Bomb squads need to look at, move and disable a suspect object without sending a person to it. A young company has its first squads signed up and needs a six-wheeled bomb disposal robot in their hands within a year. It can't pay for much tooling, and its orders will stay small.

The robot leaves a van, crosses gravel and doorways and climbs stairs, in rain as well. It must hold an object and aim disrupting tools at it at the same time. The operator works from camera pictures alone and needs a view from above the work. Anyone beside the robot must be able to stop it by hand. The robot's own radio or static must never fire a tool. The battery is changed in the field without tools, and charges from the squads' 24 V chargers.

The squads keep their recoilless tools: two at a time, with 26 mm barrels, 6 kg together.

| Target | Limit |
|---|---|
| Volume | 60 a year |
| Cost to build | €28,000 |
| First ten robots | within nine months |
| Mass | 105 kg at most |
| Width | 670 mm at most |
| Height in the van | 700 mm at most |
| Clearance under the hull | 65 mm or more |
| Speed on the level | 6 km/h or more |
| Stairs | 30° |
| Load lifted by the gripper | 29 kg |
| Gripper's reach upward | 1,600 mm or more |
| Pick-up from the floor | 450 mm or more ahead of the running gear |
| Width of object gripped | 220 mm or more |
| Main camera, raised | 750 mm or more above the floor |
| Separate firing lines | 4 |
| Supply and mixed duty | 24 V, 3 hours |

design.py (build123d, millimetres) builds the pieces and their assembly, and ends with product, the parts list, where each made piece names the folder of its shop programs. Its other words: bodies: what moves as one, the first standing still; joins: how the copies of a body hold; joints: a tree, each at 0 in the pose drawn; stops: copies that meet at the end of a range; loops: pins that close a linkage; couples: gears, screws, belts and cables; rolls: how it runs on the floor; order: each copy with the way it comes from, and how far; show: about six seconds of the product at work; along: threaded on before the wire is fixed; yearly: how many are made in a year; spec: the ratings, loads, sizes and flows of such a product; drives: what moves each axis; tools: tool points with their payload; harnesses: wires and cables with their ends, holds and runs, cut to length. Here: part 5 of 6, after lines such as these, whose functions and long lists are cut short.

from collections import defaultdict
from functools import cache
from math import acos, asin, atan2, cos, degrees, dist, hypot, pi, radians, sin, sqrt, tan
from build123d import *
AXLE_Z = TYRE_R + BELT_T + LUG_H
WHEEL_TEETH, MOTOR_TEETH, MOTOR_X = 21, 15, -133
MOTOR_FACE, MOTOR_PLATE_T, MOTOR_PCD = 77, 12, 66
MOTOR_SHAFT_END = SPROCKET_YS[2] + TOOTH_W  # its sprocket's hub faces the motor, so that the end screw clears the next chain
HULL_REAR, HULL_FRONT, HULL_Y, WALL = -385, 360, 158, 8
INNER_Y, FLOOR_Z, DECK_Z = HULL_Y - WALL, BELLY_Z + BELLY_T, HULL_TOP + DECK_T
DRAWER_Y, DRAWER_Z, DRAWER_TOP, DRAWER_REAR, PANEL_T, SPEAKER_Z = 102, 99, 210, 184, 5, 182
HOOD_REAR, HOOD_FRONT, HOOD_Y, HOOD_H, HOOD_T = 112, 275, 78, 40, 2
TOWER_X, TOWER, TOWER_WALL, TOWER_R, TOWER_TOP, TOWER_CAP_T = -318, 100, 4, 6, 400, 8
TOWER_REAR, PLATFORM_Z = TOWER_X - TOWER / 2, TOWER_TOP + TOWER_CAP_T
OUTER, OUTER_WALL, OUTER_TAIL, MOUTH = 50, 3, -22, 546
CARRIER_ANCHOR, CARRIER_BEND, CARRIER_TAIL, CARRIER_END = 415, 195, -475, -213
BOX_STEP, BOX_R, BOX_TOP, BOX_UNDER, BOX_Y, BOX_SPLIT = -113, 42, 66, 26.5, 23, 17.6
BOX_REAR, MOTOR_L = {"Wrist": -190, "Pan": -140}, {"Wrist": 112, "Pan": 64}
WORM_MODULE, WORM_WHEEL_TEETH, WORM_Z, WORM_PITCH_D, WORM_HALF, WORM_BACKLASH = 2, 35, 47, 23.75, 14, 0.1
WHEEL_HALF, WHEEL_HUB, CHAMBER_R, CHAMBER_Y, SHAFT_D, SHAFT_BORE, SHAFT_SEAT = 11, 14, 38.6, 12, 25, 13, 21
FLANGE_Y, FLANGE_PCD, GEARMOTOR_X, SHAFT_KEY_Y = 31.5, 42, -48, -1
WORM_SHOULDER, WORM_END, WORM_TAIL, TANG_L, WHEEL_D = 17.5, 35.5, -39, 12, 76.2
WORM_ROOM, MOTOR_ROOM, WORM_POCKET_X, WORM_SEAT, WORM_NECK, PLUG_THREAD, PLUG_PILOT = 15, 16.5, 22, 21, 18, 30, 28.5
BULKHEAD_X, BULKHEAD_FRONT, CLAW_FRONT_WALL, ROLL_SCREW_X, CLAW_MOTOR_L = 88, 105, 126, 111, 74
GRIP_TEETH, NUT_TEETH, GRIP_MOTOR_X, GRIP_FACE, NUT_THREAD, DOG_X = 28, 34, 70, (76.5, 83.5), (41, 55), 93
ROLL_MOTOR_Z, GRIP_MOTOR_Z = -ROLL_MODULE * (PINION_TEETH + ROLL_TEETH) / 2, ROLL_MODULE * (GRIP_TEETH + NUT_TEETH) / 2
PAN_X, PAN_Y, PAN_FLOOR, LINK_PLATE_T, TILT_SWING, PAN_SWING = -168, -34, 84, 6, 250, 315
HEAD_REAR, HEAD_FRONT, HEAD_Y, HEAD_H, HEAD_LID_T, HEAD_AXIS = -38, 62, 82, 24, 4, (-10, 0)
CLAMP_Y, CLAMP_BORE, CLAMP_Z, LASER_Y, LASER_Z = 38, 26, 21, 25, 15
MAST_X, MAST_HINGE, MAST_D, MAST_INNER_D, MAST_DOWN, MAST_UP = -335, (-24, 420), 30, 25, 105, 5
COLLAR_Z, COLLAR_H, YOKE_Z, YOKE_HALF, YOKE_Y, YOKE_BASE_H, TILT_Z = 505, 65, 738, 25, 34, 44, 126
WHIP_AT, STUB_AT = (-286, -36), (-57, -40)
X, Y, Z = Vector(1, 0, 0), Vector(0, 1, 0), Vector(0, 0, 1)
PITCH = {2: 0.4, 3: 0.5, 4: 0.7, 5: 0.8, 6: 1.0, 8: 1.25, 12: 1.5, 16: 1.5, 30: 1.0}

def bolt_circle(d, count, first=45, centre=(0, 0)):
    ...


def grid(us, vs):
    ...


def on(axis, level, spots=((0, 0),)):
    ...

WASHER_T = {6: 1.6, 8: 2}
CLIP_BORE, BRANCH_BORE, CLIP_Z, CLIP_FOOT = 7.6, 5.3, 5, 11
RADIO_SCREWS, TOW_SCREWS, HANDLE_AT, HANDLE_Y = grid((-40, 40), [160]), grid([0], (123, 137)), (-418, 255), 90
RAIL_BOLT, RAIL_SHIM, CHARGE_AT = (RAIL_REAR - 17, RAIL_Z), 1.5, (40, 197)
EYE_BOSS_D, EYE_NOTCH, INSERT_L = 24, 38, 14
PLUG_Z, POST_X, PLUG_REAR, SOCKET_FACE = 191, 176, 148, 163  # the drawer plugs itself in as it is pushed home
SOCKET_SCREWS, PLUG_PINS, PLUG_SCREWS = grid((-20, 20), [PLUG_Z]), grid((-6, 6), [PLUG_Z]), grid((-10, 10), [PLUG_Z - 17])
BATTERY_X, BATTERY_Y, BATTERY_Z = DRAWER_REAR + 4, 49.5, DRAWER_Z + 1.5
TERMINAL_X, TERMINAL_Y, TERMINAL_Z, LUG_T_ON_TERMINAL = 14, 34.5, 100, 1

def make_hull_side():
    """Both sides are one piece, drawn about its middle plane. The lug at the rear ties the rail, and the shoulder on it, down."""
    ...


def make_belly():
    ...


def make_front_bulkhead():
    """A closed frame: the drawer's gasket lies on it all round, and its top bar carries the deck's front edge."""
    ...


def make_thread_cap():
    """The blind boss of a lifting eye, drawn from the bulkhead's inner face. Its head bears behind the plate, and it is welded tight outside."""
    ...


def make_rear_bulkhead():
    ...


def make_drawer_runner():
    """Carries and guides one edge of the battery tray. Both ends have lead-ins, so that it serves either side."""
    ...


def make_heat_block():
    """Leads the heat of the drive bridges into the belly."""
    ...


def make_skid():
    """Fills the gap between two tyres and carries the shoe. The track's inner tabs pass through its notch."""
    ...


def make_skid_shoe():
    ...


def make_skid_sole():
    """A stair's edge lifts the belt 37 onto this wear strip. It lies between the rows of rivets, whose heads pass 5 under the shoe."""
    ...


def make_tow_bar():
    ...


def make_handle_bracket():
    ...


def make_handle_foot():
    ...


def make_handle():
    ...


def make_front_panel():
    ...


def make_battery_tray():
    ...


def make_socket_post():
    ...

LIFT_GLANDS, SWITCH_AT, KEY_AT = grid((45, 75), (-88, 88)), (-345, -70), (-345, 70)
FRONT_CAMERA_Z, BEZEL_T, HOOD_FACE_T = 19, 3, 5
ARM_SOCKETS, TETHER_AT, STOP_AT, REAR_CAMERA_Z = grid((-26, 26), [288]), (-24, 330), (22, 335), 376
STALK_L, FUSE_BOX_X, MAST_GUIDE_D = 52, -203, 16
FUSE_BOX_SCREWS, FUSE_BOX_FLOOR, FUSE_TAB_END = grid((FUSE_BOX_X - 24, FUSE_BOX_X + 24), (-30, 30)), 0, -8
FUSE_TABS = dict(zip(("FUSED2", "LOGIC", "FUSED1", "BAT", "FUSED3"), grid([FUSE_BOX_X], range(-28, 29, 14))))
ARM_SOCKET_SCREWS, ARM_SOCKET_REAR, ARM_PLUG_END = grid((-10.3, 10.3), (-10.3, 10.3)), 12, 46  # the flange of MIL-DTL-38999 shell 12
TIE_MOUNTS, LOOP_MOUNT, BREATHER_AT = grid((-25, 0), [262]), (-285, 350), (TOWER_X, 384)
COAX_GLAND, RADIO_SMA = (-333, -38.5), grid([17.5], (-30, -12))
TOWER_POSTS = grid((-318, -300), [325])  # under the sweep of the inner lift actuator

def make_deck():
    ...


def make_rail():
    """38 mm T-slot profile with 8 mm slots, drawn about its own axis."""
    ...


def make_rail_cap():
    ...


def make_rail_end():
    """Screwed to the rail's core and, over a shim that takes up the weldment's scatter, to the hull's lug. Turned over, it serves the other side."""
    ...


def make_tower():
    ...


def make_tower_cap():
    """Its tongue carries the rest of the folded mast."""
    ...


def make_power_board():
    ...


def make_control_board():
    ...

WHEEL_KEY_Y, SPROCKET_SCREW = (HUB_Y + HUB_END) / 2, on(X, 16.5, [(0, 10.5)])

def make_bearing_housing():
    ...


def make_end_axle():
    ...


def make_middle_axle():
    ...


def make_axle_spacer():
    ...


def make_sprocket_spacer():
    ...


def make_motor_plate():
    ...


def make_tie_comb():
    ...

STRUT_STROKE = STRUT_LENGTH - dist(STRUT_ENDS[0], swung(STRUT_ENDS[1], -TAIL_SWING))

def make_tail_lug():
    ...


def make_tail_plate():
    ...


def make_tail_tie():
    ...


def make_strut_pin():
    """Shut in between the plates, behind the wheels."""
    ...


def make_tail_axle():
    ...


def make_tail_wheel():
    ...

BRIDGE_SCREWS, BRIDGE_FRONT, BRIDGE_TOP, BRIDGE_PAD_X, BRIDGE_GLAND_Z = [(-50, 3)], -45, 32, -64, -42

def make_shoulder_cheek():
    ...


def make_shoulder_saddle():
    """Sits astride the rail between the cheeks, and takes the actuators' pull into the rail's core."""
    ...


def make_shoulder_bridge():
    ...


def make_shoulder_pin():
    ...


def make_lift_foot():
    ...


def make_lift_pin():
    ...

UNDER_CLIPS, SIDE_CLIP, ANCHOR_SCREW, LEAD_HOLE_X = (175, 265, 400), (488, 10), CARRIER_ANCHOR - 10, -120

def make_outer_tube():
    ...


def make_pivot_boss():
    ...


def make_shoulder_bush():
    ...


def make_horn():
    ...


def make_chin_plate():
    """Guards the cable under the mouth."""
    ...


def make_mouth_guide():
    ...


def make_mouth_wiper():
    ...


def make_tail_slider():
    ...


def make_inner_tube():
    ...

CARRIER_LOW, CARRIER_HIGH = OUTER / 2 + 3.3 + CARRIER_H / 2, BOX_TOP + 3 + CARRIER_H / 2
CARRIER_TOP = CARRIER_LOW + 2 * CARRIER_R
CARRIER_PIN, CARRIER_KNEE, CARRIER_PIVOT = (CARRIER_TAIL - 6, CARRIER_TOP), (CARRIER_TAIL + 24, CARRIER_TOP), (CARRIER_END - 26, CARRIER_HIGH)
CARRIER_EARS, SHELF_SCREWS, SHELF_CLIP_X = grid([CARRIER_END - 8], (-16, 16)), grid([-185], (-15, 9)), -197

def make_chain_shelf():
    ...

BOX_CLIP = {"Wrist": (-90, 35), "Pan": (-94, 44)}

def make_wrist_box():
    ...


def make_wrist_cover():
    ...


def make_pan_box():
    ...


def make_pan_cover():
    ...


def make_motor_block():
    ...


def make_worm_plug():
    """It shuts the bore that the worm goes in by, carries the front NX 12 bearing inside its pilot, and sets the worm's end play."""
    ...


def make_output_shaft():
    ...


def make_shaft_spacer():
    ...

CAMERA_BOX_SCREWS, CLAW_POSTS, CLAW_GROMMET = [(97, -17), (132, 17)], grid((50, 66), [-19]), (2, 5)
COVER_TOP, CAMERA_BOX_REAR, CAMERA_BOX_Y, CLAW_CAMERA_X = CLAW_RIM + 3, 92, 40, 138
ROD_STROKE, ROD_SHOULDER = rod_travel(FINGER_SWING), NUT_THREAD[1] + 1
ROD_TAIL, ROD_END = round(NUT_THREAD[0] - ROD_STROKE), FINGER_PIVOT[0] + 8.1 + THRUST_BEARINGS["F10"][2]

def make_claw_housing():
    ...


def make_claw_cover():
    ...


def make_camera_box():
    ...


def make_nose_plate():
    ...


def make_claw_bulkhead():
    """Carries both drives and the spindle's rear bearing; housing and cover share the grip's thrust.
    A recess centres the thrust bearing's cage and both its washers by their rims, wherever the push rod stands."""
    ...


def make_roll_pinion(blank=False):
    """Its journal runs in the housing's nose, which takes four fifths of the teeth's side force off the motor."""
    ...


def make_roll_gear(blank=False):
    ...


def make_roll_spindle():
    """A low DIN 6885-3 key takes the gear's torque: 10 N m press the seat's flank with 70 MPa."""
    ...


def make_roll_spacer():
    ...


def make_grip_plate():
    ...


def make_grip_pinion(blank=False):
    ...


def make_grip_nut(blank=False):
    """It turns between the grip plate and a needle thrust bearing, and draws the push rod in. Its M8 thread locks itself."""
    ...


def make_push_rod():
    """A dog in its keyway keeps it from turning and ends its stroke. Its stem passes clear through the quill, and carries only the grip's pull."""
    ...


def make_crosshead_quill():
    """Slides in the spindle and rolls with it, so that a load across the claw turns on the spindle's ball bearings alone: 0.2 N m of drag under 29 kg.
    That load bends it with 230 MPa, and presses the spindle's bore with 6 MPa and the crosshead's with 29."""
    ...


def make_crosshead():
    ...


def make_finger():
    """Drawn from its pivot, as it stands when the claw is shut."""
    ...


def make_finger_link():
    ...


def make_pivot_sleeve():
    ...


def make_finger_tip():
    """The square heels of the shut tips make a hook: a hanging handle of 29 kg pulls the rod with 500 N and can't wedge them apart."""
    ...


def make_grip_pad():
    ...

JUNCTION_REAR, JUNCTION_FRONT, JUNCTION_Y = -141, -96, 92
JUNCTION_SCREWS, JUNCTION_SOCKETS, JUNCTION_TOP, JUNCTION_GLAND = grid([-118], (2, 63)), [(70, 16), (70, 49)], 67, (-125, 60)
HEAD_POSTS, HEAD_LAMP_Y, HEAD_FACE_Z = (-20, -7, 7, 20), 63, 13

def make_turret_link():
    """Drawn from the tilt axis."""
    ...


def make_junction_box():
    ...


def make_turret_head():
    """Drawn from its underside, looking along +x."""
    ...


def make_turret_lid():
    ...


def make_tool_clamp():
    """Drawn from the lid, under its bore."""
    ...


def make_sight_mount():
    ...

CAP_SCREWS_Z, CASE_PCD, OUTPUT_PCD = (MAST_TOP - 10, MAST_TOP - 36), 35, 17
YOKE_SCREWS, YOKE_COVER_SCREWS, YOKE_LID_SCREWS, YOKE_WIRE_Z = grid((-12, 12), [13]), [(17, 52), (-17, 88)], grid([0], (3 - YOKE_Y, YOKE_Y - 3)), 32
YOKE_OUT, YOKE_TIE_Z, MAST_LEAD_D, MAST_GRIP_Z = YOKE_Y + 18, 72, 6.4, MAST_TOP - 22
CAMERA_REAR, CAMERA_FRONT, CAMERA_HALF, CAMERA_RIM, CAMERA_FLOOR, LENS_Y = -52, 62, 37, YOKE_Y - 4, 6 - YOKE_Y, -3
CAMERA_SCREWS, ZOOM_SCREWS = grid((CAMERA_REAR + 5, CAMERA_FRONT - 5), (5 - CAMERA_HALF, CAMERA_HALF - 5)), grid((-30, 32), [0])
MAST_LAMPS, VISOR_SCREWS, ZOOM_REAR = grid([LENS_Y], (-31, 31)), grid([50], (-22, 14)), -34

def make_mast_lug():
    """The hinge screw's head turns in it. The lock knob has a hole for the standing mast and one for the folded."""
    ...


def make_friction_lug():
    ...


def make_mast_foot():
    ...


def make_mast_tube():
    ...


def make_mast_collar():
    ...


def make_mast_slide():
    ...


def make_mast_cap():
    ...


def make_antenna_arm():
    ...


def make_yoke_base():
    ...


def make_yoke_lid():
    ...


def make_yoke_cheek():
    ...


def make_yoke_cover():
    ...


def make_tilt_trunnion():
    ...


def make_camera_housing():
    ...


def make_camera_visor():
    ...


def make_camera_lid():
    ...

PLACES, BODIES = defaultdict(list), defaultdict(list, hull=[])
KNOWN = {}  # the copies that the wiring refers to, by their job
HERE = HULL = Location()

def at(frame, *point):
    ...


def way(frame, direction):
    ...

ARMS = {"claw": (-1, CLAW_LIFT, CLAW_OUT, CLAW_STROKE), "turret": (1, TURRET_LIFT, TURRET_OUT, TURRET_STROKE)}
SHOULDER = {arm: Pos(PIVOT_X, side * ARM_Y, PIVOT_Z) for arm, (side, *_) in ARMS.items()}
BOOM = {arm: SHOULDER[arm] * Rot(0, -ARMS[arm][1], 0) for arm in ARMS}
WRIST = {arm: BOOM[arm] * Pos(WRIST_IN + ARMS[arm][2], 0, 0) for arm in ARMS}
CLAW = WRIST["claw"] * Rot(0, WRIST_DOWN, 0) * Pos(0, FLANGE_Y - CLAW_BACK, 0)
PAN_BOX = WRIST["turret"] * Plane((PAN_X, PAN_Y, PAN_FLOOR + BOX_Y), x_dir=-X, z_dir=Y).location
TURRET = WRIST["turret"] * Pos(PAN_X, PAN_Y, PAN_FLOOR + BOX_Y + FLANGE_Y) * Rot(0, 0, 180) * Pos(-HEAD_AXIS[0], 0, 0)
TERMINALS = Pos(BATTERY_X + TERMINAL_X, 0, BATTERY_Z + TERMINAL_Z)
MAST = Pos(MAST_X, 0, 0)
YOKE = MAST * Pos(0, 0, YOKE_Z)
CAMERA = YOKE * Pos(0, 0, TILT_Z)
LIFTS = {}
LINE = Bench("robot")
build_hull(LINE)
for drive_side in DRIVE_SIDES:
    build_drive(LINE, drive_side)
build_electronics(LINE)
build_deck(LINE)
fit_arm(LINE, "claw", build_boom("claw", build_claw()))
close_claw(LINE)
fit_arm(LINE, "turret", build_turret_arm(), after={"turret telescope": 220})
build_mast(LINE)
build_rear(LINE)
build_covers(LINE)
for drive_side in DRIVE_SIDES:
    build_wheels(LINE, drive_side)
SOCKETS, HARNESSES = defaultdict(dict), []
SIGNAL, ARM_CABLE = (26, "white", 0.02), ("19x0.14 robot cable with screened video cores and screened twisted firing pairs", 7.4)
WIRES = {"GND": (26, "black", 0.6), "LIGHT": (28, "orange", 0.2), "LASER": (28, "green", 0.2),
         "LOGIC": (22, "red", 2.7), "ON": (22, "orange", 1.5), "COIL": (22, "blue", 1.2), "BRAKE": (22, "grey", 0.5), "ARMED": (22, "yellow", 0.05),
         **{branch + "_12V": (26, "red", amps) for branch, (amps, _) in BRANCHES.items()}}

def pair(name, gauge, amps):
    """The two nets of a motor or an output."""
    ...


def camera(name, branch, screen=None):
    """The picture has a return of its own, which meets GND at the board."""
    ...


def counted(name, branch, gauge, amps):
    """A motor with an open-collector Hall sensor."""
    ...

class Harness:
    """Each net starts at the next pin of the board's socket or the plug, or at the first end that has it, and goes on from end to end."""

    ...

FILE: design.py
def wire_power():
    WIRES["BAT"], back = ("8 mm2", "red", 45), ("8 mm2", "black", 45)
    loom = Harness("Battery", "Control board-1", "Power", "J1")
    loom.pins += ["GND", "BAT"]
    loom.end("plug", "Drawer plug-1", "lead", HULL, (PLUG_REAR, 0, PLUG_Z + 2), -X, row=Y, pitch=7)
    loom.wire("GND", "board.1", "plug.1", back)
    loom.wire("BAT", "board.2", "plug.2")
    loom.comb("rear", 10, 12.2)
    loom.comb("front", -10, 12.2)
    loom.run("board", (HULL, (-266, 42, 125), (-245, 22, 180)), "rear", (HULL, (0, -5, 195)), "front", "plug", cover="ties")
    for name, net, kind, block, s in (("plus", "BAT", None, "Battery-1", 1), ("minus", "GND", back, "Battery-2", -1)):
        loom = Harness("Pack " + name, "Pack fuse-1")
        loom.end("terminal", block, "ring M5", TERMINALS, (0, s * (BATTERY_Y + TERMINAL_Y), 0), -X, row=Z)
        loom.end("socket", "Drawer socket-1", "lead", HULL, (DRAWER_REAR - 5, s * 26, PLUG_Z), Y * s)
        loom.wire(net, "terminal.1", "socket.1", kind)
        loom.run("terminal", (HULL, (174, s * 66, 197)), "socket")
    for side, refs, copy, point, out, route, fork in (
            ("left", ("J2", "J6"), "Drive motor-1", (MOTOR_X - 40, -12, AXLE_Z), -X, [], (-242, -8, 152)),
            ("right", ("J3", "J7"), "Drive motor-2", (-MOTOR_X - 28.3, -45, AXLE_Z + 28.3), Z - X, [(HULL, (40, -56, 198)), "rear"], (-242, -60, 160))):
        loom = Harness(side.capitalize() + " motor", "Control board-1", "Power", refs[0])
        loom.end("motor", copy, "lead", HULL, point, out, pair(side.upper(), 12, 22), Y)
        loom.words["ends"]["brake"] = {**loom.words["ends"]["board"], "ref": refs[1]}
        SOCKETS["Power"][refs[1]] = ["COIL", "BRAKE"]
        for pin, net in enumerate(SOCKETS["Power"][refs[1]], 1):
            loom.wire(net, f"brake.{pin}", f"motor.{pin + 2}")
        loom.branch(HULL, fork, -X)
        loom.run("motor", *route, "branch", cover="ties")
        loom.run("branch", "board")
        loom.run("branch", "brake")
    loom.comb("rear", -70, 9.2)
    loom = Harness("Board link", "Control board-1", "Power", "J4")
    loom.words["ends"]["control"] = {"board": "Control board-1", "ref": "J1"}
    loom.pins += ["VJ", "VJ", "VJ", "ON", "ARMED", "PWM1", "PWM2", "PWM3", "PWM4", "GND", "GND", "GND", "ENABLE", "RELEASE", "SENSE1", "SENSE2", "RUN", "VOLTS"]
    SOCKETS["Control"]["J1"] = loom.pins
    for pin, net in enumerate(loom.pins, 1):
        loom.wire(net, f"board.{pin}", f"control.{pin}", {"VJ": (18, "orange", 4), "GND": (18, "black", 4.5)}.get(net))
    loom.comb("rear", 70, 8.4)
    loom.run("board", (HULL, (-224, 73, 168)), "rear", (HULL, (-48, 71, 170)), "control", cover="ties")
    loom = Harness("Charge", "Control board-1", "Power", "J8")
    loom.pins += ["CHARGE", "GND"]
    loom.end("socket", "Charge socket-1", "solder", HULL, (HULL_REAR + 14, *CHARGE_AT), X, row=Y)
    for pin, (net, colour) in enumerate(zip(loom.pins, ("red", "black")), 1):
        loom.wire(net, f"board.{pin}", f"socket.{pin}", (20, colour, 3))
    loom.run("socket", (HULL, (-338, 62, 185)), "board", cover="twisted")


def wire_fuses():
    """Soldered into the power board, and long enough to be pushed onto the fuse box's tabs with the hatch lifted."""
    loom = Harness("Fuses", "Control board-1")
    sizes = {"BAT": ("6 mm2", "red", 45), "FUSED1": (12, "orange", 22), "FUSED2": (12, "yellow", 22), "FUSED3": (14, "violet", 12), "LOGIC": (20, "red", 2.7)}
    for k, (net, kind) in enumerate(sizes.items(), 9):
        pad_end, box_end = net.lower() + " pad", net.lower() + " tab"
        SOCKETS["Power"][f"J{k}"] = [net]
        loom.words["ends"][pad_end] = {"board": "Power board-1", "ref": f"J{k}"}
        loom.end(box_end, "Fuse box-1", "spade 9.5" if net == "BAT" else "spade 6.3", HULL, (*FUSE_TABS[net], DECK_Z + FUSE_BOX_FLOOR), -Z, row=X, keyed="by colour")
        loom.wire(net, pad_end + ".1", box_end + ".1", kind)
        loom.run(pad_end, box_end)


def wire_tower():
    radio_x, face = HULL_REAR + WALL + RADIO_SMA[0][0], TOWER_REAR
    loom = Harness("Switches", "@deck", "Power", "J5", fitted_in_place=True)
    loom.end("power", "Power switch-1", "solder", HULL, (*SWITCH_AT, DECK_Z - 24), -Z, ["LOGIC", "ON"], Y)
    loom.end("stop", "Stop button-1", "lead", HULL, (face - STALK_L + 24, *STOP_AT), X, ["ON", "COIL"], Y, pitch=3)
    loom.end("key", "Key switch-1", "solder", HULL, (*KEY_AT, DECK_Z - 24), -Z, ["COIL", "ARMED"], Y)
    loom.branch(HULL, (-280, -16, 165), Z * 0.4 - X)
    loom.run("board", "branch", cover="sleeve")
    loom.run("branch", "power")
    loom.run("branch", (HULL, (-330, 25, 176)), "key", cover="twisted")
    loom.mount(1, 3.3)
    loom.run("branch", "mount", (HULL, (-300, -12, 290), (-345, -8, 310), (-352, 14, 333), (face, *STOP_AT)), "stop", cover="twisted")
    loom = Harness("Radio", "Control board-1", "Control", "J2")
    loom.end("radio", KNOWN["radio"], "Micro-Fit 2x4", HULL, (HULL_REAR + WALL + 24, 48.5, 160), X, ["RADIO_12V", "GND", "RADIO_TX", "RADIO_RX", "RADIO_VIDEO", "VOICE", "SOUND"], Z)
    loom.cable("7x0.14 screened cable", 5.2, "radio")
    loom.comb("rear", 50, 5.2)
    loom.run("board", (HULL, (-70, 54, 165)), "rear", (HULL, (-250, 50, 185)), "radio")
    loom = Harness("Tower", "@deck", "Control", "J3", fitted_in_place=True)
    loom.end("camera", "Rear camera-1", "lead", HULL, (face + 8, 0, REAR_CAMERA_Z), X, camera("REAR", "HULL"), Y)
    loom.end("tether", "Tether socket-1", "solder", HULL, (face + 14, *TETHER_AT), X, ["GND", "TETHER_A", "TETHER_B", "TETHER_VIDEO", "TETHER_VOICE", "TETHER_SOUND"], Y, pitch=2)
    for name, copy, (x, z), net in zip(("red", "black"), KNOWN["tower posts"], TOWER_POSTS, pair("POST4", 24, 1)):
        loom.end(name, copy, "solder", HULL, (x, TOWER / 2 - 8, z), -Y, [net])
    loom.comb("rear", -50, 4.5)
    loom.mount(0, 4.5)
    loom.run("board", (HULL, (-70, -52, 165)), "rear", (HULL, (-255, -38, 190), (-286, -30, 225)), "mount", cover="braid")
    loom.run("mount", (HULL, (-295, -22, 365), (-335, -16, 380)), "camera")
    loom.run("mount", (HULL, (-300, -25, 330)), "tether")
    loom.branch(HULL, (TOWER_POSTS[0][0] + 9, 24, TOWER_POSTS[0][1]), Y)
    loom.run("mount", "branch", cover="twisted")
    for name in ("red", "black"):
        loom.run("branch", name)
    for name, (_, y) in zip(("Video aerial", "Data aerial"), RADIO_SMA[::-1]):
        loom = Harness(name, "Whip antenna-1")
        loom.words["cables"] = [{"kind": "coax RG316 double screened", "d": 3, "from": "radio", "to": "antenna", "amps": 0.1}]
        loom.end("radio", KNOWN["radio"], "SMA", HULL, (radio_x, y, 182), Z)
        if name == "Video aerial":
            loom.end("antenna", "Whip antenna-1", "SMA", HULL, (*WHIP_AT, PLATFORM_Z - 12), -Z)
            loom.run("radio", (HULL, (-345, -14, 230), (-295, -38, 320)), "antenna")
        else:
            loom.end("antenna", "Stub antenna-1", "SMA", MAST, (*STUB_AT, COLLAR_Z - 9), -Z, fitted_in_place=True)
            loom.hold("gland", KNOWN["coax gland"], HULL, (*COAX_GLAND, PLATFORM_Z + 10), Z)
            loom.run("radio", (HULL, (-348, -34, 235), (-336, -39, 320)), "gland", (HULL, (-345, -46, 454), (-378, -46, 456)), "antenna")


def wire_front():
    loom, hood = Harness("Front camera", "@deck", "Control", "J4"), Pos(HOOD_FRONT, 0, DECK_Z + FRONT_CAMERA_Z)
    loom.end("camera", KNOWN["front camera"], "lead", hood, (BEZEL_T - 22, 0, 0), -X, camera("FRONT", "HULL"), Y)
    for name, copy, y in zip(("right lamp", "left lamp"), KNOWN["front lamps"], (-30, 30)):
        loom.end(name, copy, "solder", hood, (-5, y, 0), -X, ["LIGHT", "GND"], Y, pitch=2)
    loom.hold("tape", "Deck-1", HULL, (192, 0, DECK_Z + 2), X, "tape")
    loom.comb("front", 10, 3.3)
    loom.run("board", (HULL, (70, 6, 170)), "front", (HULL, (155, 6, 212)), "tape", cover="braid")
    for name in ("camera", "right lamp", "left lamp"):
        loom.run("tape", name)
    loom, sound = Harness("Sound", "Control board-1", "Control", "J5"), ["SPEAKER", "GND", "MIC"]
    loom.end("plug", "Drawer plug-1", "lead", HULL, (PLUG_REAR + 8, 16, PLUG_Z + 3), Y, sound, Z)
    loom.comb("front", 50, 2.3)
    loom.run("plug", (HULL, (150, 42, 190)), "front", (HULL, (70, 35, 170)), "board", cover="twisted")
    loom = Harness("Speaker", "Pack fuse-1")
    loom.end("speaker", "Speaker-1", "lead", HULL, (HULL_FRONT - 11, 15.4, SPEAKER_Z), Y, sound, Z)
    loom.end("socket", "Drawer socket-1", "solder", HULL, (DRAWER_REAR - 5, 14, PLUG_Z + 8), Z, sound, Y, pitch=2.5)
    loom.hold("tape", "Battery-1", HULL, (270, 45, BATTERY_Z + 96.5), -X, "tape")
    loom.run("speaker", (HULL, (348, 38, 190), (338, 45, 199)), "tape", (HULL, (205, 44, 200), (183, 28, 206)), "socket", cover="twisted")
    for k, (name, (copy, frame)) in enumerate(LIFTS.items()):
        side, outer = ARMS[name.split()[0]][0], "outer" in name
        spot = LIFT_GLANDS[2 * outer + (side > 0)]
        loom = Harness(name.capitalize(), copy, "Control", f"J{6 + k}", fitted_in_place=True)
        loom.end("motor", copy, "lead", frame, (13, 0, 38), -X, [*pair(f"LIFT{k + 1}", 20, 2.5), f"LIFT{k + 1}_REF", "GND", f"LIFT{k + 1}_AT"], Y)
        loom.hold("gland", KNOWN["lift glands"][LIFT_GLANDS.index(spot)], HULL, (*spot, DECK_Z + 10), -Z)
        above = [(35, 165 * side, 284), (68, 110 * side, 280)] if outer else [(32, 84 * side, 283)]
        loom.run("motor", (HULL, *above), "gland", (HULL, (spot[0], 76 * side, 172)), "board", cover="sleeve")


def wire_feed(arm, ref, nets):
    """From the control board to the arm's socket on the tower."""
    side = ARMS[arm][0]
    loom = Harness(arm.capitalize() + " feed", "@deck", "Control", ref)
    loom.end("socket", KNOWN[arm + " socket"], "lead", HULL, (TOWER_REAR + ARM_SOCKET_REAR, *ARM_SOCKETS[side > 0]), X, nets, Y, pitch=0.6)
    loom.cable(*ARM_CABLE, "socket")
    loom.comb("rear", 30 * side, ARM_CABLE[1])
    loom.run("board", (HULL, (-70, 30 * side, 170)), "rear", (HULL, (-270, 26 * side, 198), (-303, 26 * side, 245)), "socket")

def wire_arm(arm, joint_name):
    """From the tower to the hollow shaft at the arm's end."""
    side, boom, wrist, tag = ARMS[arm][0], BOOM[arm], WRIST[arm], arm.upper()
    loom, under = Harness(arm.capitalize() + " arm", KNOWN[KNOWN[arm + " socket"]]), -OUTER / 2 - CLIP_Z
    loom.plug("tower", KNOWN[arm + " socket"], HULL, (TOWER_REAR, *ARM_SOCKETS[side > 0]), -X)
    loom.end("reach", KNOWN[arm + " telescope"], "lead", wrist, (LEAD_HOLE_X, -10, 0), -Y, counted(tag + "_REACH", tag, 24, 1.7), Z, True, pitch=1)
    # the worm box is closed on the bench; its motor's leads are joined to the arm's cable outside, in sealed crimp splices
    lead, nets, splice = Harness(joint_name.capitalize() + " lead", f"@{joint_name} motor"), counted(tag + "_TILT", tag, 24, 1.7), Vector(-152, -30, 54)
    splices = {"along": way(wrist, X), "pins": {str(k): at(wrist, *splice + Z * 3 * (k - 3)) for k in range(1, len(nets) + 1)}}
    lead.end("motor", KNOWN[joint_name], "lead", wrist, (GEARMOTOR_X - MOTOR_L["Wrist"], 0, WORM_Z), -X, nets, Z)
    lead.end("splice", KNOWN[joint_name + " box"], "splice", wrist, splice, -X, nets, **splices)
    lead.run("motor", (wrist, (-172, -10, WORM_Z), (-172, -27, WORM_Z), (-166, -34, 50)), "splice", cover="sleeve")
    loom.end("worm", KNOWN[joint_name + " box"], "splice", wrist, splice, X, nets, spur=True, mates=lead.words["name"] + ".splice", **splices)
    loom.hold("bridge", KNOWN[arm + " bridge gland"], SHOULDER[arm], (BRIDGE_FRONT - 20, 0, BRIDGE_GLAND_Z), X)
    for k, x in enumerate(UNDER_CLIPS):
        loom.hold(f"clip {k}", KNOWN[f"{arm} clip {k}"], boom, (x, side * CLIP_FOOT, under), X)
    loom.hold("side", KNOWN[arm + " side clip"], boom, (SIDE_CLIP[0], -side * under, SIDE_CLIP[1] + CLIP_FOOT), -X)
    loom.hold("anchor", KNOWN[arm + " anchor"], boom, (CARRIER_ANCHOR + 7, 0, CARRIER_LOW), -X, "tie")
    loom.hold("tail", KNOWN[arm + " chain tail"], wrist, (CARRIER_TAIL + 10, 0, CARRIER_TOP), -X)
    loom.hold("shelf", KNOWN[joint_name + " shelf clip"], wrist, (SHELF_CLIP_X, 0, BOX_TOP + 3 + CLIP_Z), X)
    loom.hold("box", KNOWN[joint_name + " clip"], wrist, (BOX_CLIP["Wrist"][0], -BOX_Y - CLIP_Z, BOX_CLIP["Wrist"][1] - CLIP_FOOT), X)
    loom.hold("shaft", KNOWN[joint_name + " shaft"], wrist, (0, FLANGE_Y - 4, 0), Y)
    loom.words["ends"]["strip"] = {"on": KNOWN[joint_name + " shelf"], "by": "strip", "at": at(wrist, -176, 0, BOX_TOP + 3 + CLIP_Z), "along": way(wrist, X)}
    loom.run("tower", (HULL, (-466, 76 * side, 290)), "bridge", (SHOULDER[arm], (30, -4 * side, -48), (95, -50 * side, -40)), "clip 0", "clip 1", "clip 2",
             (boom, (495, 13 * side, -33), (524, 30 * side, -30), (531, 35 * side, -4)), "side", (boom, (460, 25 * side, 32)), "anchor")
    loom.run("anchor", "tail", chain=True)
    loom.run("tail", (wrist, *on(Y, 0, [CARRIER_KNEE, CARRIER_PIVOT])), "shelf", "strip")
    loom.run("strip", (wrist, (-142, -5, 73), (-122, -26, 66), (-114, -31, 42)), "box", (wrist, (-50, -48, 16), (-18, -64, 4), (0, -42, 0)), "shaft", cover="braid")
    loom.run("strip", (wrist, (-150, -8, 71), (-139, -25, 66)), "worm", cover="sleeve")
    loom.run("strip", (wrist, (-148, -7, 71), (-133, -27, 62), (-130, -34, 10), (LEAD_HOLE_X, -20, 0)), "reach", cover="sleeve")
    return loom


def wire_claw():
    loom = wire_arm("claw", "wrist pitch")
    loom.end("roll", KNOWN["claw roll"], "JST PH 2", CLAW, (BULKHEAD_X - CLAW_MOTOR_L, 0, ROLL_MOTOR_Z), -X, pair("ROLL", 26, 0.5), Y, keyed="by label and length")
    loom.end("grip", KNOWN["grip"], "JST PH 2", CLAW, (GRIP_MOTOR_X - CLAW_MOTOR_L, 0, GRIP_MOTOR_Z - 5), -X, pair("GRIP", 26, 1), Y, keyed="by label and length")
    for name, copy, (x, z), net in zip(("red", "black"), KNOWN["claw posts"], CLAW_POSTS, pair("POST1", 26, 1)):
        loom.end(name, copy, "ring M3", CLAW, (x, COVER_TOP - 5, z), -X - Z, [net], -Y)
        loom.run("shaft", (CLAW, (-2, 4, -8), (8, 15, -20), (x - 18, 16, -29)), name)
    loom.end("camera", "Claw camera-1", "M12 4", CLAW, (CAMERA_BOX_REAR - 2, CAMERA_BOX_Y, 0), -X, camera("CLAW", "CLAW"), fitted_in_place=True, after="@claw cover")
    loom.run("shaft", "roll")
    loom.run("shaft", (CLAW, (-6, -12, 3), (-15, -3, 12)), "grip")
    x, z = CLAW_GROMMET
    loom.run("shaft", (CLAW, (x, 14, z), (x + 1, 34, z), (22, 44, 2)), "camera", cover="sleeve")
    loom.cable(*ARM_CABLE, "strip")
    wire_feed("claw", "J10", loom.pins)


def wire_turret_head():
    wrist = WRIST["turret"]
    loom = Harness("Turret head", KNOWN[KNOWN["junction sockets"][1]])
    loom.plug("junction", KNOWN["junction sockets"][1], wrist, (JUNCTION_FRONT, *JUNCTION_SOCKETS[1]), X)
    loom.hold("under", KNOWN["turret rotation clip"], PAN_BOX, (BOX_CLIP["Pan"][0] + CLIP_FOOT, -BOX_Y - CLIP_Z, BOX_CLIP["Pan"][1]), -Z)
    loom.hold("head", KNOWN["turret rotation shaft"], TURRET, (*HEAD_AXIS, -4), Z)
    loom.run("junction", (wrist, (-30, 66, 55), (-32, 50, 72), (-60, 42, 76), (-82, 30, 78)), "under",
             (wrist, (-88, -35, 77), (-112, -58, 66), (-150, -52, 54), (PAN_X + 1, PAN_Y - 3, 60), (PAN_X, PAN_Y, 78)), "head", cover="braid")
    lasers, open_head = iter(KNOWN["lasers"]), KNOWN["turret posts"][-1]
    for k, (s, side) in enumerate(((-1, "right"), (1, "left"))):
        loom.end(side + " camera", KNOWN["turret cameras"][k], "solder", TURRET, (HEAD_FRONT - 22, s * CLAMP_Y, HEAD_FACE_Z), -X, camera(side.upper(), "TURRET", "TURRET"), Y, pitch=3, after=open_head)
        loom.end(side + " lamp", KNOWN["turret lamps"][k], "solder", TURRET, (HEAD_FRONT - 5, s * HEAD_LAMP_Y, HEAD_FACE_Z), -X, ["LIGHT", "GND"], Y, pitch=2, after=open_head)
        loom.run("head", (TURRET, (6, 18 * s, 14)), side + " camera")
        loom.run("head", (TURRET, (-4, 20 * s, 13), (20, 56 * s, 9)), side + " lamp")
        for y in (s * CLAMP_Y - LASER_Y, s * CLAMP_Y + LASER_Y):
            name = f"{side} {'inner' if abs(y) < CLAMP_Y else 'outer'} laser"
            loom.end(name, next(lasers), "solder", TURRET, (24, y, HEAD_H + HEAD_LID_T + LASER_Z), -X, ["LASER", "GND"], Y, pitch=2)
            loom.run("head", (TURRET, (-10, 20 * s, 15), (11, y, 24), (12, y, 36)), name)
    outputs = pair("POST2", 26, 1)[::-1] + pair("POST3", 26, 1)
    for k, (copy, y, net) in enumerate(zip(KNOWN["turret posts"], HEAD_POSTS, outputs), 1):
        loom.end(f"post {k}", copy, "solder", TURRET, (HEAD_FRONT - 8, y, HEAD_FACE_Z), -X, [net], after=open_head)
        loom.run("head", f"post {k}")
    return loom.pins


def wire_turret():
    wrist, head, motor = WRIST["turret"], wire_turret_head(), counted("TURN", "TURRET", 26, 0.7)
    nets = list(dict.fromkeys(head + motor))
    loom = Harness("Junction", "@turret link")
    for name, socket, spot, pins in zip(("in", "out"), KNOWN["junction sockets"], JUNCTION_SOCKETS, (nets, head)):
        loom.end(name, socket, "solder", wrist, (JUNCTION_FRONT - ARM_SOCKET_REAR, *spot), -X, pins, Y, name == "out", pitch=1.1, after=socket)
    loom.end("pan", KNOWN["turret rotation"], "lead", PAN_BOX, (GEARMOTOR_X - MOTOR_L["Pan"], 0, WORM_Z), -X, motor, Y)
    loom.hold("gland", KNOWN["junction gland"], wrist, (*JUNCTION_GLAND, JUNCTION_TOP + 10), Z)
    loom.run("in", (wrist, (-124, 73, 32.5)), "out")
    loom.run("in", (wrist, (-126, 62, 26)), "gland", (wrist, (-112, 60, 110), (-66, 56, 110), (-46, 42, 107), (-46, 22, 107)), "pan", cover="sleeve")
    loom = wire_arm("turret", "turret tilt")
    loom.plug("junction", KNOWN["junction sockets"][0], wrist, (JUNCTION_FRONT, *JUNCTION_SOCKETS[0]), X, nets)
    loom.run("shaft", (wrist, (-4, 54, 4), (-26, 69, 14)), "junction", cover="braid")
    loom.cable(*ARM_CABLE, "strip")
    wire_feed("turret", "J11", loom.pins)


def wire_mast():
    pan, tilt, zoom = pair("PAN", 28, 0.1), [*pair("TILT", 28, 0.1), "TILT_REF", "GND", "TILT_AT"], [*camera("MAST", "MAST"), "ZOOM"]
    nets = list(dict.fromkeys([*pan, *tilt, *zoom, "LIGHT"]))
    loom = Harness("Mast", "@mast", "Control", "J12", fitted_in_place=True)
    loom.end("ring", "Slip ring rotor-1", "lead", YOKE, (0, 0, 7), -Z, nets, Y, pitch=0.6)
    loom.cable("11x0.08 robot cable with screened video core", 5.1, "strip")
    for wire in loom.words["wires"]:
        wire[3] = "AWG28 PTFE " + wire[3].split()[-1]
    (x, z), y = LOOP_MOUNT, TOWER / 2 - TOWER_WALL - 7.6
    loom.hold("mount", KNOWN["loop mount"], HULL, (x, y, z), -Z, "tie")
    loom.words["ends"]["strip"] = {"on": "Tower-1", "by": "strip", "at": at(HULL, x, y, z - 16), "along": way(HULL, -Z)}
    loom.hold("grip", "Cable grip-1", MAST, (0, 0, MAST_GRIP_Z), Z)
    loom.comb("rear", -10, 5.1)
    loom.run("board", (HULL, (-70, -5, 170)), "rear", (HULL, (-270, -2, 182), (-325, 10, 205), (-343, 38, 270), (-353, 40, 350), (-319, 39, 389)), "mount", "strip")
    # the slip ring's leads run in a springy conduit, which the slide pushes into a U in the tower: it takes the mast's 110 of travel and the 40 that folding asks
    loom.run("strip", (HULL, (-287, 36, 295), (-310, 19, 270), (MAST_X, 0, 300), (MAST_X, 0, 400), (MAST_X, 0, 600)), "grip", cover="conduit 4")
    loom.run("grip", "ring")
    loom = Harness("Camera head", "@left yoke cheek")
    loom.end("ring", "Slip ring-1", "lead", YOKE, (0, 0, 28), Z, nets, X, pitch=1.1)
    loom.end("pan", KNOWN["camera pan"], "solder", YOKE, (17, 0, 15), Z, pan, Y, after=KNOWN["camera pan"])
    loom.end("tilt", KNOWN["camera tilt"], "solder", YOKE, (0, -YOKE_Y - 10, TILT_Z - 21), -Z, tilt, X, True, pitch=1.5)
    loom.end("zoom", "Zoom camera-1", "solder", CAMERA, (ZOOM_REAR, 8, 0), -X, zoom, Z, pitch=2, after="Zoom camera-1")
    loom.hold("tie", KNOWN["yoke tie mount"], YOKE, (0, YOKE_Y + 9.5, YOKE_TIE_Z), Z, "tie")
    loom.run("ring", (YOKE, (10, 0, 38)), "pan")
    loom.run("ring", (YOKE, (0, -12, 38), (0, 1 - YOKE_Y, YOKE_WIRE_Z), (0, -YOKE_Y - 11, 48)), "tilt")
    loom.run("ring", (YOKE, (0, 12, 38), (0, YOKE_Y - 1, YOKE_WIRE_Z), (0, YOKE_Y + 11, 48)), "tie")
    trunnion = (0, YOKE_Y + 14, -14), (0, YOKE_Y + 6, 0), (0, CAMERA_RIM, 0)
    loom.run("tie", (CAMERA, *trunnion, (-14, 26, 0), (-34, 26, 0), (-43, 18, 0)), "zoom")
    for name, copy, (y, z) in zip(("lower lamp", "upper lamp"), KNOWN["mast lamps"], MAST_LAMPS):
        loom.end(name, copy, "solder", CAMERA, (CAMERA_FRONT - 5, y, z), -X, ["LIGHT", "GND"], Y, True, pitch=1.5, after=copy)
        loom.run("tie", (CAMERA, *trunnion, (10, 26, z / 3), (24, 25, z), (36, 4, z)), name)


wire_power()
wire_fuses()
wire_tower()
wire_front()
wire_claw()
wire_turret()
wire_mast()

# ================================================================ list of pieces
ALLOY, SHEET, STAINLESS, ACETAL, BRONZE = "aluminium 6061-T6", "aluminium 5052-H32", "stainless steel 303", "acetal (POM)", "phosphor bronze"
BLACK, ANODISED, PLASTIC, RUBBER = "#202124 paint", "black anodised", "#1c1c1e plastic", "black rubber"


def made(material, finish, *names, **more):
    return {name: {"folder": name.lower().replace(" ", "_"), "material": material, "finish": finish, **more} for name in names}


def bought(name, material, finish, grams, *threads, **more):
    return {"bought": name, "material": material, "finish": finish, "grams": grams, **({"threads": list(threads)} if threads else {}), **more}


def male(d, start, end, pitch=None):
    return {"male": True, "d": d, "pitch": pitch or PITCH[d], "from": [0, 0, start], "to": [0, 0, end]}


def female(d, points, into, depth, pitch=None):
    return [{"male": False, "d": d, "pitch": pitch or PITCH[d], "from": list(p), "to": list(p + into * depth)} for p in points]


WHEEL = "pneumatic wheel 10 inch, 254 x 84, knobby, on a four-bolt split rim"
DRIVE_MOTOR = "planetary geared motor 24 V 450 W, 16:1, with spring-applied brake"
LIFT = "linear actuator 24 V 3 kN, stroke 165, with potentiometer, end switches and boot"
REACH = "in-line linear actuator 24 V 1500 N, 7 mm/s, 28 mm, stroke 410, with Hall sensor and end switches"
WRIST_MOTOR = "planetary geared motor 24 V 40 W, 32 mm, 230:1, high-torque gearhead for 8 N m and briefly 12, with Hall sensor"
TILT_MOTOR = "planetary geared motor 24 V 40 W, 32 mm, 95:1, with Hall sensor"
PAN_MOTOR = "planetary geared motor 24 V 15 W, 32 mm, flat rotor, 95:1, with Hall sensor"
GEARMOTORS = (("Wrist", WRIST_MOTOR, 440), ("Tilt", TILT_MOTOR, 430), ("Pan", PAN_MOTOR, 250))
CLAW_MOTORS = {"Roll": "planetary geared motor 24 V 12 W, 22 mm, 370:1", "Grip": "planetary geared motor 24 V 15 W, 22 mm, 62:1"}
WORM_SET = ("worm reducer set 35:1, module 2, 25 degree flanks, centres 47: hardened and ground worm, "
            "throated wheel of wrought aluminium bronze CuAl10Ni5Fe4 with thickened teeth, ends and bore finished to drawing")
WORM_BEARING = "needle roller and axial ball bearing NX 12-Z, 12 x 21 x 18"
THRUSTS = {"F10": ("thrust ball bearing F10-18M, 10 x 18 x 5.5", 4, 1.4), "AXK15": ("needle thrust bearing AXK 1528 with two AS washers, 15 x 28 x 4", 7, 3)}
FLAT_MOTOR = "hollow-shaft flat geared motor 24 V 2 W, 42 x 12, with output bearing and potentiometer"
SLIP_RING = "capsule slip ring 12.4 mm, 12 x 2 A"
STRUT = f"gas spring 18/8, 200 N, stroke {STRUT_STROKE:.0f}"
PIECES = {
    **made(SHEET, BLACK, "Hull side", "Belly", "Front bulkhead", "Rear bulkhead", "Skid", "Skid shoe", "Heat block", "Handle bracket", "Handle foot", "Tail lug",
           "Front panel", "Battery tray", "Tray back", "Socket post", "Deck", "Hatch", "Fuse hatch", "Tower cover", "Hood", "Hood face", "Hood back"),
    **made(ALLOY, BLACK, "Standoff", "Thread cap", "Tow bar", "Tower", "Tower cap", "Outer tube", "Pivot boss", "Horn", "Chin plate", "Mast lug", "Friction lug"),
    **made(SHEET, ANODISED, "Turret link", "Camera bezel", "Camera visor"),
    **made(ALLOY, ANODISED, "Handle", "Rail cap", "Bearing housing", "Hub", "Tail plate", "Shoulder cheek", "Shoulder saddle", "Shoulder bridge", "Lift foot",
           "Inner tube", "Chain shelf", "Wrist box", "Wrist cover", "Pan box", "Pan cover", "Claw housing", "Claw cover", "Camera box", "Nose plate",
           "Junction box", "Turret head", "Turret lid", "Tool clamp", "Mast foot", "Mast tube", "Mast collar", "Mast slide", "Mast cap", "Antenna arm",
           "Yoke base", "Yoke lid", "Yoke cheek", "Yoke cover", "Camera housing", "Camera lid"),
    **made(ALLOY, "aluminium", "Motor plate", "Tie comb", "Motor block", "Claw bulkhead", "Grip plate", "Axle spacer", "Sprocket spacer", "Rail end"),
    **made(ALLOY, "grey anodised", "Sight mount"),
    **made(ALLOY, ANODISED, "Worm plug", threads=[male(PLUG_THREAD, WORM_END, BOX_R)]),
    **made(ALLOY, BLACK, "Stop stalk", threads=female(16, on(Z, STALK_L), -Z, 13)),
    **made("aluminium 6063-T6", "aluminium", "Rail"),
    **made("aluminium 7075-T6", ANODISED, "Finger", "Finger link", "Crosshead", "Roll spindle"),
    **made("aluminium 7075-T6", ANODISED, "Output shaft", threads=[male(SHAFT_D, -32, -25, 1.5)]),
    **made("aluminium 7075-T6", "gold anodised", "Finger tip"),
    **made("steel C45", "zinc steel", "End axle", "Middle axle"),
    **made("alloy steel 42CrMo4", "steel", "Roll pinion", "Roll gear", "Grip pinion"),
    **made("alloy steel 42CrMo4", "nickel", "Lift pin", "Crosshead quill"),
    **made(STAINLESS, "stainless steel", "Shoulder pin", "Tail tie", "Strut pin", "Tail axle", "Shaft spacer", "Roll spacer"),
    **made("alloy steel 42CrMo4", "nickel", "Push rod", threads=[male(8, ROD_TAIL, ROD_SHOULDER - 2)]),
    **made("steel DC01", BLACK, "Guide tab"),
    **made(BRONZE, "bronze", "Shoulder bush", "Pivot sleeve"),
    **made(BRONZE, "bronze", "Grip nut", threads=female(8, on(Z, NUT_THREAD[0]), Z, NUT_THREAD[1] - NUT_THREAD[0])),
    **made(ACETAL, PLASTIC, "Mouth guide", "Tail slider", "Tilt trunnion", "Drawer runner", "Skid sole", "Cable guide"),
    **made(ACETAL, "#9a9a96 plastic", "Tail wheel"),
    **made("rubber NR", RUBBER, "Track", "Grip pad", "Mouth wiper"),
    **made("foam", RUBBER, "Hatch gasket", "Fuse hatch gasket", "Drawer gasket"),
    **made("FR4", "green", "Power board", "Control board"),
    **{name: {"bought": f"{standard} {name.split()[-1]}", "finish": "stainless steel"} for name in PLACES for kind, standard in (
        ("Cap screw", "ISO4762"), ("Button screw", "ISO7380"), ("Flat screw", "ISO10642"), ("Set screw", "ISO4026"), ("Lock nut", "ISO10511")) if name.startswith(kind)},
    **{f"Bearing {number} {ring}": {"bought": f"BEARING {number}"} for number in (6204, 6805, 6804) for ring in ("inner", "outer")},
    **{f"Bearing 6700 {ring}": bought("ball bearing 6700-2RS, 10 x 15 x 4", "bearing steel 100Cr6", "steel", 1) for ring in ("inner", "outer")},
    **{f"Thrust {part} {number}": bought(name, "bearing steel 100Cr6", "steel", grams) for number, (name, *masses) in THRUSTS.items()
       for part, grams in zip(("race", "washer"), masses)},
    "Worm": bought(WORM_SET, "alloy steel 42CrMo4", "steel", 134),
    "Worm wheel": bought(WORM_SET, "bronze CuAl10", "bronze", 590),
    "Worm bearing": bought(WORM_BEARING, "bearing steel 100Cr6", "steel", 22),
    "Worm bearing washer": bought(WORM_BEARING, "bearing steel 100Cr6", "steel", 3),
    **{f"Key {size}": bought(f"parallel key DIN 6885 A {size}", "steel C45", "steel", grams) for size, grams in (("5x3x16", 2), ("6x6x28", 8), ("6x6x36", 10), ("6x6x45", 12), ("8x7x25", 10))},
    **{f"Washer screw M{d}x{length}": bought(f"button screw with captive washer, M{d} x {length}, stainless", "stainless steel 304", "stainless steel", grams,
                                             male(d, 0, WASHER_T[d] - length)) for d, length, grams in ((6, 12, 7), (6, 16, 8), (8, 16, 15))},
    "Wheel bolt": {"bought": "ISO4017 M8x12", "finish": "stainless steel"},
    "Housing screw": bought("cap screw with captive washer, M6 x 16, stainless", "stainless steel 304", "stainless steel", 7, male(6, 0, WASHER_T[6] - 16)),
    "Dog screw": bought("set screw with dog point ISO 4028 M5 x 16, hardened", "alloy steel 42CrMo4", "blackened steel", 2, male(5, 0, -12.6)),
    "Rivet": bought("large-head belt rivet 5 mm, stainless", "stainless steel 304", "stainless steel", 4, set=True),
    "Track ply": bought("endless rubberised aramid cord ply 76 x 1.2", "rubber NR", RUBBER, 220),
    "Friction washer": bought("friction washer 8.4 x 23 x 2, brake lining", "PA6", "#4a3b30 plastic", 1),
    "Disc spring": bought("disc spring DIN 2093, 23 x 8.2 x 1.25, stainless", "stainless steel 304", "stainless steel", 4),
    "Gap pad": bought("insulating thermal gap pad 2.5 mm, 3 W/mK", "silicone", "#8d96a8 plastic", 14),
    "Mast rest": bought("rubber buffer 25 x 21 with M6 stud", "rubber NR", RUBBER, 16, male(6, 0, -8)),
    "Cross pin": {"bought": f"ISO2338 8x{OUTER}"},
    "Thread insert": bought("key-locking thread insert M8 in M12 x 1.5, 14 long, stainless", "stainless steel 303", "stainless steel", 6,
                            male(12, 0, -INSERT_L), *female(8, on(Z, 0), -Z, INSERT_L)),
    "Peel shim": bought("laminated shim 8.4 x 24, peeled to the gap, aluminium", ALLOY, "aluminium", 2),
    "Gland M12": {"bought": "GLAND M12", "finish": PLASTIC},
    "Small gland": {"bought": "GLAND M12", "finish": PLASTIC},
    "Gland M16": {"bought": "GLAND M16", "finish": PLASTIC},
    "Bumper": {"bought": "FOOT 24x10"},
    "Shaft nut": bought("self-locking bearing nut KM5, M25 x 1.5", "steel C45", "zinc steel", 25, *female(SHAFT_D, on(Z, 0), Z, 7, 1.5)),
    "Eye bolt": bought("eye bolt DIN 580 M8, stainless", "stainless steel 304", "stainless steel", 55, male(8, 0, -13)),
    "Lip seal": bought("shaft seal 25 x 47 x 7", "rubber NBR", RUBBER, 12),
    "Cable clip": bought("nylon P-clip 7 mm", "PA6", PLASTIC, 2),
    "Small clip": bought("nylon P-clip 5 mm", "PA6", PLASTIC, 2),
    "Tie mount": bought("self-adhesive tie mount 19 x 19", "PA6", PLASTIC, 1),
    "Cable seal": bought("sealing grommet for a 13 mm hole", "rubber EPDM", RUBBER, 1),
    "Cable grip": bought("split strain-relief bush for a 17 mm bore", "rubber EPDM", RUBBER, 3),
    "Grommet": bought("barbed grommet for an 8 mm hole", "rubber EPDM", RUBBER, 1),
    "Long grommet": bought("long barbed grommet for an 8 mm hole", "rubber EPDM", RUBBER, 1),
    "Breather": bought("membrane vent M12", "PA6", PLASTIC, 3, male(12, 0, -6)),
    "Drawer plug": bought("drawer connector plug, 2 x 60 A and 3 signal pins, floating, with brass inserts", "PBT-GF30", PLASTIC, 30, *female(4, on(X, POST_X, PLUG_SCREWS), -X, 7)),
    "Drawer socket": bought("drawer connector socket, 2 x 60 A and 3 signal pins, touch-proof, with brass inserts", "PBT-GF30", PLASTIC, 25,
                            *female(4, on(X, DRAWER_REAR, SOCKET_SCREWS), -X, 8)),
    "Arm socket": bought("sealed flange socket MIL-DTL-38999, 22 pins of 5 A", ALLOY, BLACK, 14, male(19, 5, 14, 1.27)),
    "Arm plug": bought("sealed plug MIL-DTL-38999, 22 pins of 5 A, with backshell", ALLOY, BLACK, 32, *female(19, on(Z, 5), Z, 9, 1.27)),
    "Terminal cap": bought("insulating cap for an M5 terminal screw", "rubber EPDM", RUBBER, 1),
    "Pack fuse": bought("bolt-down MIDI fuse 32 V 50 A", "PA6", "#c0281e plastic", 4),
    "Fuse box": bought("sealed panel fuse box with clip-on lid, bussed 80 A, with blade fuses 32 V 25, 25, 15 and 4 A", "PBT-GF30", PLASTIC, 70),
    "Buffer": bought("rubber buffer 38 x 15 with steel washer", "rubber NR", RUBBER, 20),
    "Strap handle": bought("strap handle 180 with steel core", "PVC", PLASTIC, 60),
    "Latch": bought("draw latch 40 mm, stainless", "stainless steel 304", "stainless steel", 55),
    "Rim": bought(WHEEL, "steel DC01", BLACK, 520),
    "Tyre": bought(WHEEL, "rubber NR", RUBBER, 1030),
    "Wheel sprocket": bought("sprocket 06B, 21 teeth, hub faced to 18, bore 20 with keyway", "steel C45", "blackened steel", 160, *female(4, SPROCKET_SCREW, -X, 3.7)),
    "Motor sprocket": bought("sprocket 06B, 15 teeth, hub faced to 18, bore 20 with keyway", "steel C45", "blackened steel", 100, *female(4, SPROCKET_SCREW, -X, 3.7)),
    "Wheel chain": bought("roller chain 06B, 84 links", "steel C45", "steel", 325),
    "Motor chain": bought("roller chain 06B, 46 links", "steel C45", "steel", 180),
    "Drive motor": bought(DRIVE_MOTOR, "steel C45", "dark grey paint", 4440, *female(6, on(Z, 0, bolt_circle(MOTOR_PCD, 4)), -Z, 12)),
    "Drive shaft": bought(DRIVE_MOTOR, "steel C45", "steel", 160, *female(8, on(Z, MOTOR_SHAFT_END - MOTOR_FACE - 0.4), -Z, 16)),
    "Lift motor": bought(LIFT, "aluminium A380", "#2b2c30 plastic", 800),
    "Lift tube": bought(LIFT, ALLOY, "aluminium", 130),
    "Lift wiper": bought(LIFT, "PA6", PLASTIC, 12),
    "Lift rod": bought(LIFT, "stainless steel 304", "stainless steel", 220),
    "Lift eye": bought(LIFT, "steel C45", BLACK, 70),
    "Reach actuator": bought(REACH, ALLOY, "aluminium", 720),
    "Reach rod": bought(REACH, "stainless steel 304", "stainless steel", 260),
    **{size + " motor": bought(name, "steel C45", "steel", grams, *female(3, on(Z, 0, grid((-13, 13), [0])), -Z, 6)) for size, name, grams in GEARMOTORS},
    **{size + " motor shaft": bought(name, "steel C45", "steel", 6) for size, name, _ in GEARMOTORS},
    **{size + " motor": bought(name, "steel C45", "steel", 150, *female(3, on(Z, 0, grid((-8.5, 8.5), [0])), -Z, 6)) for size, name in CLAW_MOTORS.items()},
    **{size + " motor shaft": bought(name, "steel C45", "steel", 6) for size, name in CLAW_MOTORS.items()},
    "Flat motor": bought(FLAT_MOTOR, ALLOY, "aluminium", 60, *female(3, on(Z, 0, bolt_circle(CASE_PCD, 3, 90)), Z, 7)),
    "Flat motor hub": bought(FLAT_MOTOR, "steel C45", "steel", 25, *female(3, on(Z, -5, bolt_circle(OUTPUT_PCD, 3, 0)), Z, 4.5)),
    "Slip ring": bought(SLIP_RING, "PC", PLASTIC, 6),
    "Slip ring rotor": bought(SLIP_RING, "PC", PLASTIC, 3),
    "Strut barrel": bought(STRUT, "steel C45", BLACK, 110),
    "Strut rod": bought(STRUT, "steel C45", "chrome", 55),
    "Claw cable chain": bought("energy chain 12 x 19, R48, on the claw arm", "PA6", PLASTIC, 105, flexible=True),
    "Turret cable chain": bought("energy chain 12 x 19, R48, on the turret arm", "PA6", PLASTIC, 105, flexible=True),
    "Chain tail": bought("straight links of cable carrier 12 x 19", "PA6", PLASTIC, 40),
    "Chain bracket": bought("pivoting end bracket of cable carrier 12 x 19", "PA6", PLASTIC, 5),
    "Chain anchor": bought("end bracket for energy chain 12 x 19", "PA6", PLASTIC, 4),
    "Clamp knob": bought("T-knob M6 x 25", "PA6", PLASTIC, 16, male(6, 0, -25)),
    "Star knob": bought("star knob M6 x 20", "PA6", PLASTIC, 18, male(6, 0, -20)),
    "Lock knob": bought("star knob M8 x 20", "PA6", PLASTIC, 22, male(8, 0, -20)),
    "Battery": bought("sealed lead-acid battery 12 V 13 Ah with brass M5 inserts", "ABS", "#35363a plastic", 4100,
                      *female(5, on(Z, TERMINAL_Z, grid([TERMINAL_X], (-TERMINAL_Y, TERMINAL_Y))), -Z, 10)),
    "Speaker": bought("sealed speaker 8 ohm 3 W with microphone", "ABS", "#55565c plastic", 70, *female(4, on(Z, 0, bolt_circle(58, 4)), -Z, 5)),
    "Radio": bought("data and video radio 12 V 8 W", ALLOY, "aluminium", 320, *female(4, on(X, 0, RADIO_SCREWS), X, 10)),
    "Whip antenna": bought("video antenna with M12 stud and SMA socket", "ABS", "white plastic", 110, male(12, 0, -12)),
    "Stub antenna": bought("data antenna with M12 stud and SMA socket", "ABS", PLASTIC, 50, male(12, 0, -9)),
    "Power switch": bought("lit latching switch M16, 36 V 5 A", "stainless steel 304", "stainless steel", 22, male(16, 0, -12)),
    "Key switch": bought("sealed key switch M16, 36 V 5 A", "stainless steel 304", "stainless steel", 28, male(16, 0, -12)),
    "Stop button": bought("latching stop button M16 with 40 mm mushroom, 36 V 5 A", "PA6", "#c0281e plastic", 25, male(16, 0, -10)),
    "Tether socket": bought("sealed bayonet socket M16, 6 pins", ALLOY, BLACK, 18, male(16, 0, -14)),
    "Charge socket": bought("sealed bayonet charging socket M16, 2 pins of 10 A", ALLOY, BLACK, 18, male(16, 0, -14)),
    "Rear camera": bought("drive camera 12 V 2 W with infrared ring, M16 stem", ALLOY, BLACK, 110, male(16, 0, -8)),
    "Flush camera": bought("flush colour camera 12 V 1 W, M16", ALLOY, "#34363c paint", 18, male(16, 0, -22)),
    "Claw camera": bought("flush colour camera 12 V 1 W, M16, with M12 socket", ALLOY, "#34363c paint", 28, male(16, 0, -22)),
    "Zoom camera": bought("block camera 12 V 4 W, 36x zoom", "steel DC01", "dark grey paint", 230, *female(3, on(Y, CAMERA_FLOOR, ZOOM_SCREWS), Y, 6)),
    "Window": bought("glass window 42 x 2", "glass", "clear", 7),
    "Lamp": bought("sealed LED lamp 12 V 1 W", "PC", "white plastic", 3),
    "Laser": bought("green aiming laser 12 V 0.5 W", ALLOY, "#34363c paint", 70),
    "Red post": bought("insulated binding post M6 with feed-through RF filter, red", "PA6", "#c0281e plastic", 5, male(6, 0, -5)),
    "Black post": bought("insulated binding post M6 with feed-through RF filter, black", "PA6", PLASTIC, 5, male(6, 0, -5)),
}
for worm_case in ("Wrist box", "Pan box"):
    PIECES[worm_case]["threads"] = female(PLUG_THREAD, on(X, BOX_R, [(0, WORM_Z)]), -X, 8)


def copies(name, piece):
    return [place * piece for place in PLACES[name]]


if __name__ == "__main__":
    assembly = Compound(children=[
        *copies("Belly", make_belly()),  # Belly
        *copies("Socket post", make_socket_post()),  # Socket post
        *copies("Heat block", make_heat_block()),  # Heat block
        *copies("Hull side", make_hull_side()),  # Hull side
        *copies("Front bulkhead", make_front_bulkhead()),  # Front bulkhead
        *copies("Rear bulkhead", make_rear_bulkhead()),  # Rear bulkhead
        *copies("Skid", make_skid()),  # Skid
        *copies("Skid shoe", make_skid_shoe()),  # Skid shoe
        *copies("Skid sole", make_skid_sole()),  # Skid sole
        *copies("Thread cap", make_thread_cap()),  # Thread cap
        *copies("Tow bar", make_tow_bar()),  # Tow bar
        *copies("Tail lug", make_tail_lug()),  # Tail lug
        *copies("Bearing housing", make_bearing_housing()),  # Bearing housing
        *copies("Axle spacer", make_axle_spacer()),  # Axle spacer
        *copies("End axle", make_end_axle()),  # End axle
        *copies("Middle axle", make_middle_axle()),  # Middle axle
        *copies("Sprocket spacer", make_sprocket_spacer()),  # Sprocket spacer
        *copies("Motor plate", make_motor_plate()),  # Motor plate
        *copies("Tie comb", make_tie_comb()),  # Tie comb
        *copies("Drawer runner", make_drawer_runner()),  # Drawer runner
        *copies("Power board", make_power_board()),  # Power board
        *copies("Control board", make_control_board()),  # Control board
        *copies("Deck", make_deck()),  # Deck
        *copies("Tower", make_tower()),  # Tower
        *copies("Tower cap", make_tower_cap()),  # Tower cap
        *copies("Mast lug", make_mast_lug()),  # Mast lug
        *copies("Friction lug", make_friction_lug()),  # Friction lug
        *copies("Rail", make_rail()),  # Rail
        *copies("Rail cap", make_rail_cap()),  # Rail cap
        *copies("Rail end", make_rail_end()),  # Rail end
        *copies("Lift foot", make_lift_foot()),  # Lift foot
        *copies("Lift pin", make_lift_pin()),  # Lift pin
        *copies("Shoulder saddle", make_shoulder_saddle()),  # Shoulder saddle
        *copies("Shoulder bridge", make_shoulder_bridge()),  # Shoulder bridge
        *copies("Shoulder cheek", make_shoulder_cheek()),  # Shoulder cheek
        *copies("Wrist box", make_wrist_box()),  # Wrist box
        *copies("Motor block", make_motor_block()),  # Motor block
        *copies("Output shaft", make_output_shaft()),  # Output shaft
        *copies("Wrist cover", make_wrist_cover()),  # Wrist cover
        *copies("Shaft spacer", make_shaft_spacer()),  # Shaft spacer
        *copies("Worm plug", make_worm_plug()),  # Worm plug
        *copies("Chain shelf", make_chain_shelf()),  # Chain shelf
        *copies("Claw housing", make_claw_housing()),  # Claw housing

        *copies("Claw bulkhead", make_claw_bulkhead()),  # Claw bulkhead
        *copies("Roll pinion", make_roll_pinion()),  # Roll pinion
        *copies("Grip nut", make_grip_nut()),  # Grip nut
        *copies("Grip plate", make_grip_plate()),  # Grip plate
        *copies("Grip pinion", make_grip_pinion()),  # Grip pinion
        *copies("Roll gear", make_roll_gear()),  # Roll gear
        *copies("Roll spacer", make_roll_spacer()),  # Roll spacer
        *copies("Nose plate", make_nose_plate()),  # Nose plate
        *copies("Roll spindle", make_roll_spindle()),  # Roll spindle
        *copies("Push rod", make_push_rod()),  # Push rod
        *copies("Crosshead", make_crosshead()),  # Crosshead
        *copies("Crosshead quill", make_crosshead_quill()),  # Crosshead quill
        *copies("Finger", make_finger()),  # Finger
        *copies("Finger tip", make_finger_tip()),  # Finger tip
        *copies("Grip pad", make_grip_pad()),  # Grip pad
        *copies("Pivot sleeve", make_pivot_sleeve()),  # Pivot sleeve
        *copies("Finger link", make_finger_link()),  # Finger link
        *copies("Outer tube", make_outer_tube()),  # Outer tube
        *copies("Pivot boss", make_pivot_boss()),  # Pivot boss
        *copies("Horn", make_horn()),  # Horn
        *copies("Chin plate", make_chin_plate()),  # Chin plate
        *copies("Shoulder bush", make_shoulder_bush()),  # Shoulder bush
        *copies("Inner tube", make_inner_tube()),  # Inner tube
        *copies("Tail slider", make_tail_slider()),  # Tail slider
        *copies("Mouth guide", make_mouth_guide()),  # Mouth guide
        *copies("Mouth wiper", make_mouth_wiper()),  # Mouth wiper
        *copies("Shoulder pin", make_shoulder_pin()),  # Shoulder pin
        *copies("Camera box", make_camera_box()),  # Camera box
        *copies("Claw cover", make_claw_cover()),  # Claw cover
        *copies("Pan box", make_pan_box()),  # Pan box
        *copies("Pan cover", make_pan_cover()),  # Pan cover
        *copies("Turret link", make_turret_link()),  # Turret link
        *copies("Junction box", make_junction_box()),  # Junction box
        *copies("Turret head", make_turret_head()),  # Turret head
        *copies("Turret lid", make_turret_lid()),  # Turret lid
        *copies("Tool clamp", make_tool_clamp()),  # Tool clamp
        *copies("Sight mount", make_sight_mount()),  # Sight mount
        *copies("Mast foot", make_mast_foot()),  # Mast foot
        *copies("Mast tube", make_mast_tube()),  # Mast tube
        *copies("Mast collar", make_mast_collar()),  # Mast collar
        *copies("Antenna arm", make_antenna_arm()),  # Antenna arm
        *copies("Mast slide", make_mast_slide()),  # Mast slide
        *copies("Yoke base", make_yoke_base()),  # Yoke base
        *copies("Mast cap", make_mast_cap()),  # Mast cap
        *copies("Yoke cheek", make_yoke_cheek()),  # Yoke cheek
        *copies("Camera housing", make_camera_housing()),  # Camera housing
        *copies("Camera visor", make_camera_visor()),  # Camera visor
        *copies("Camera lid", make_camera_lid()),  # Camera lid
        *copies("Tilt trunnion", make_tilt_trunnion()),  # Tilt trunnion
        *copies("Yoke cover", make_yoke_cover()),  # Yoke cover
        *copies("Yoke lid", make_yoke_lid()),  # Yoke lid
        *copies("Handle", make_handle()),  # Handle
        *copies("Handle bracket", make_handle_bracket()),  # Handle bracket
        *copies("Handle foot", make_handle_foot()),  # Handle foot
        *copies("Tail tie", make_tail_tie()),  # Tail tie
        *copies("Strut pin", make_strut_pin()),  # Strut pin
        *copies("Tail plate", make_tail_plate()),  # Tail plate
        *copies("Tail axle", make_tail_axle()),  # Tail axle
        *copies("Tail wheel", make_tail_wheel()),  # Tail wheel
        *copies("Front panel", make_front_panel()),  # Front panel
        *copies("Battery tray", make_battery_tray()),  # Battery tray
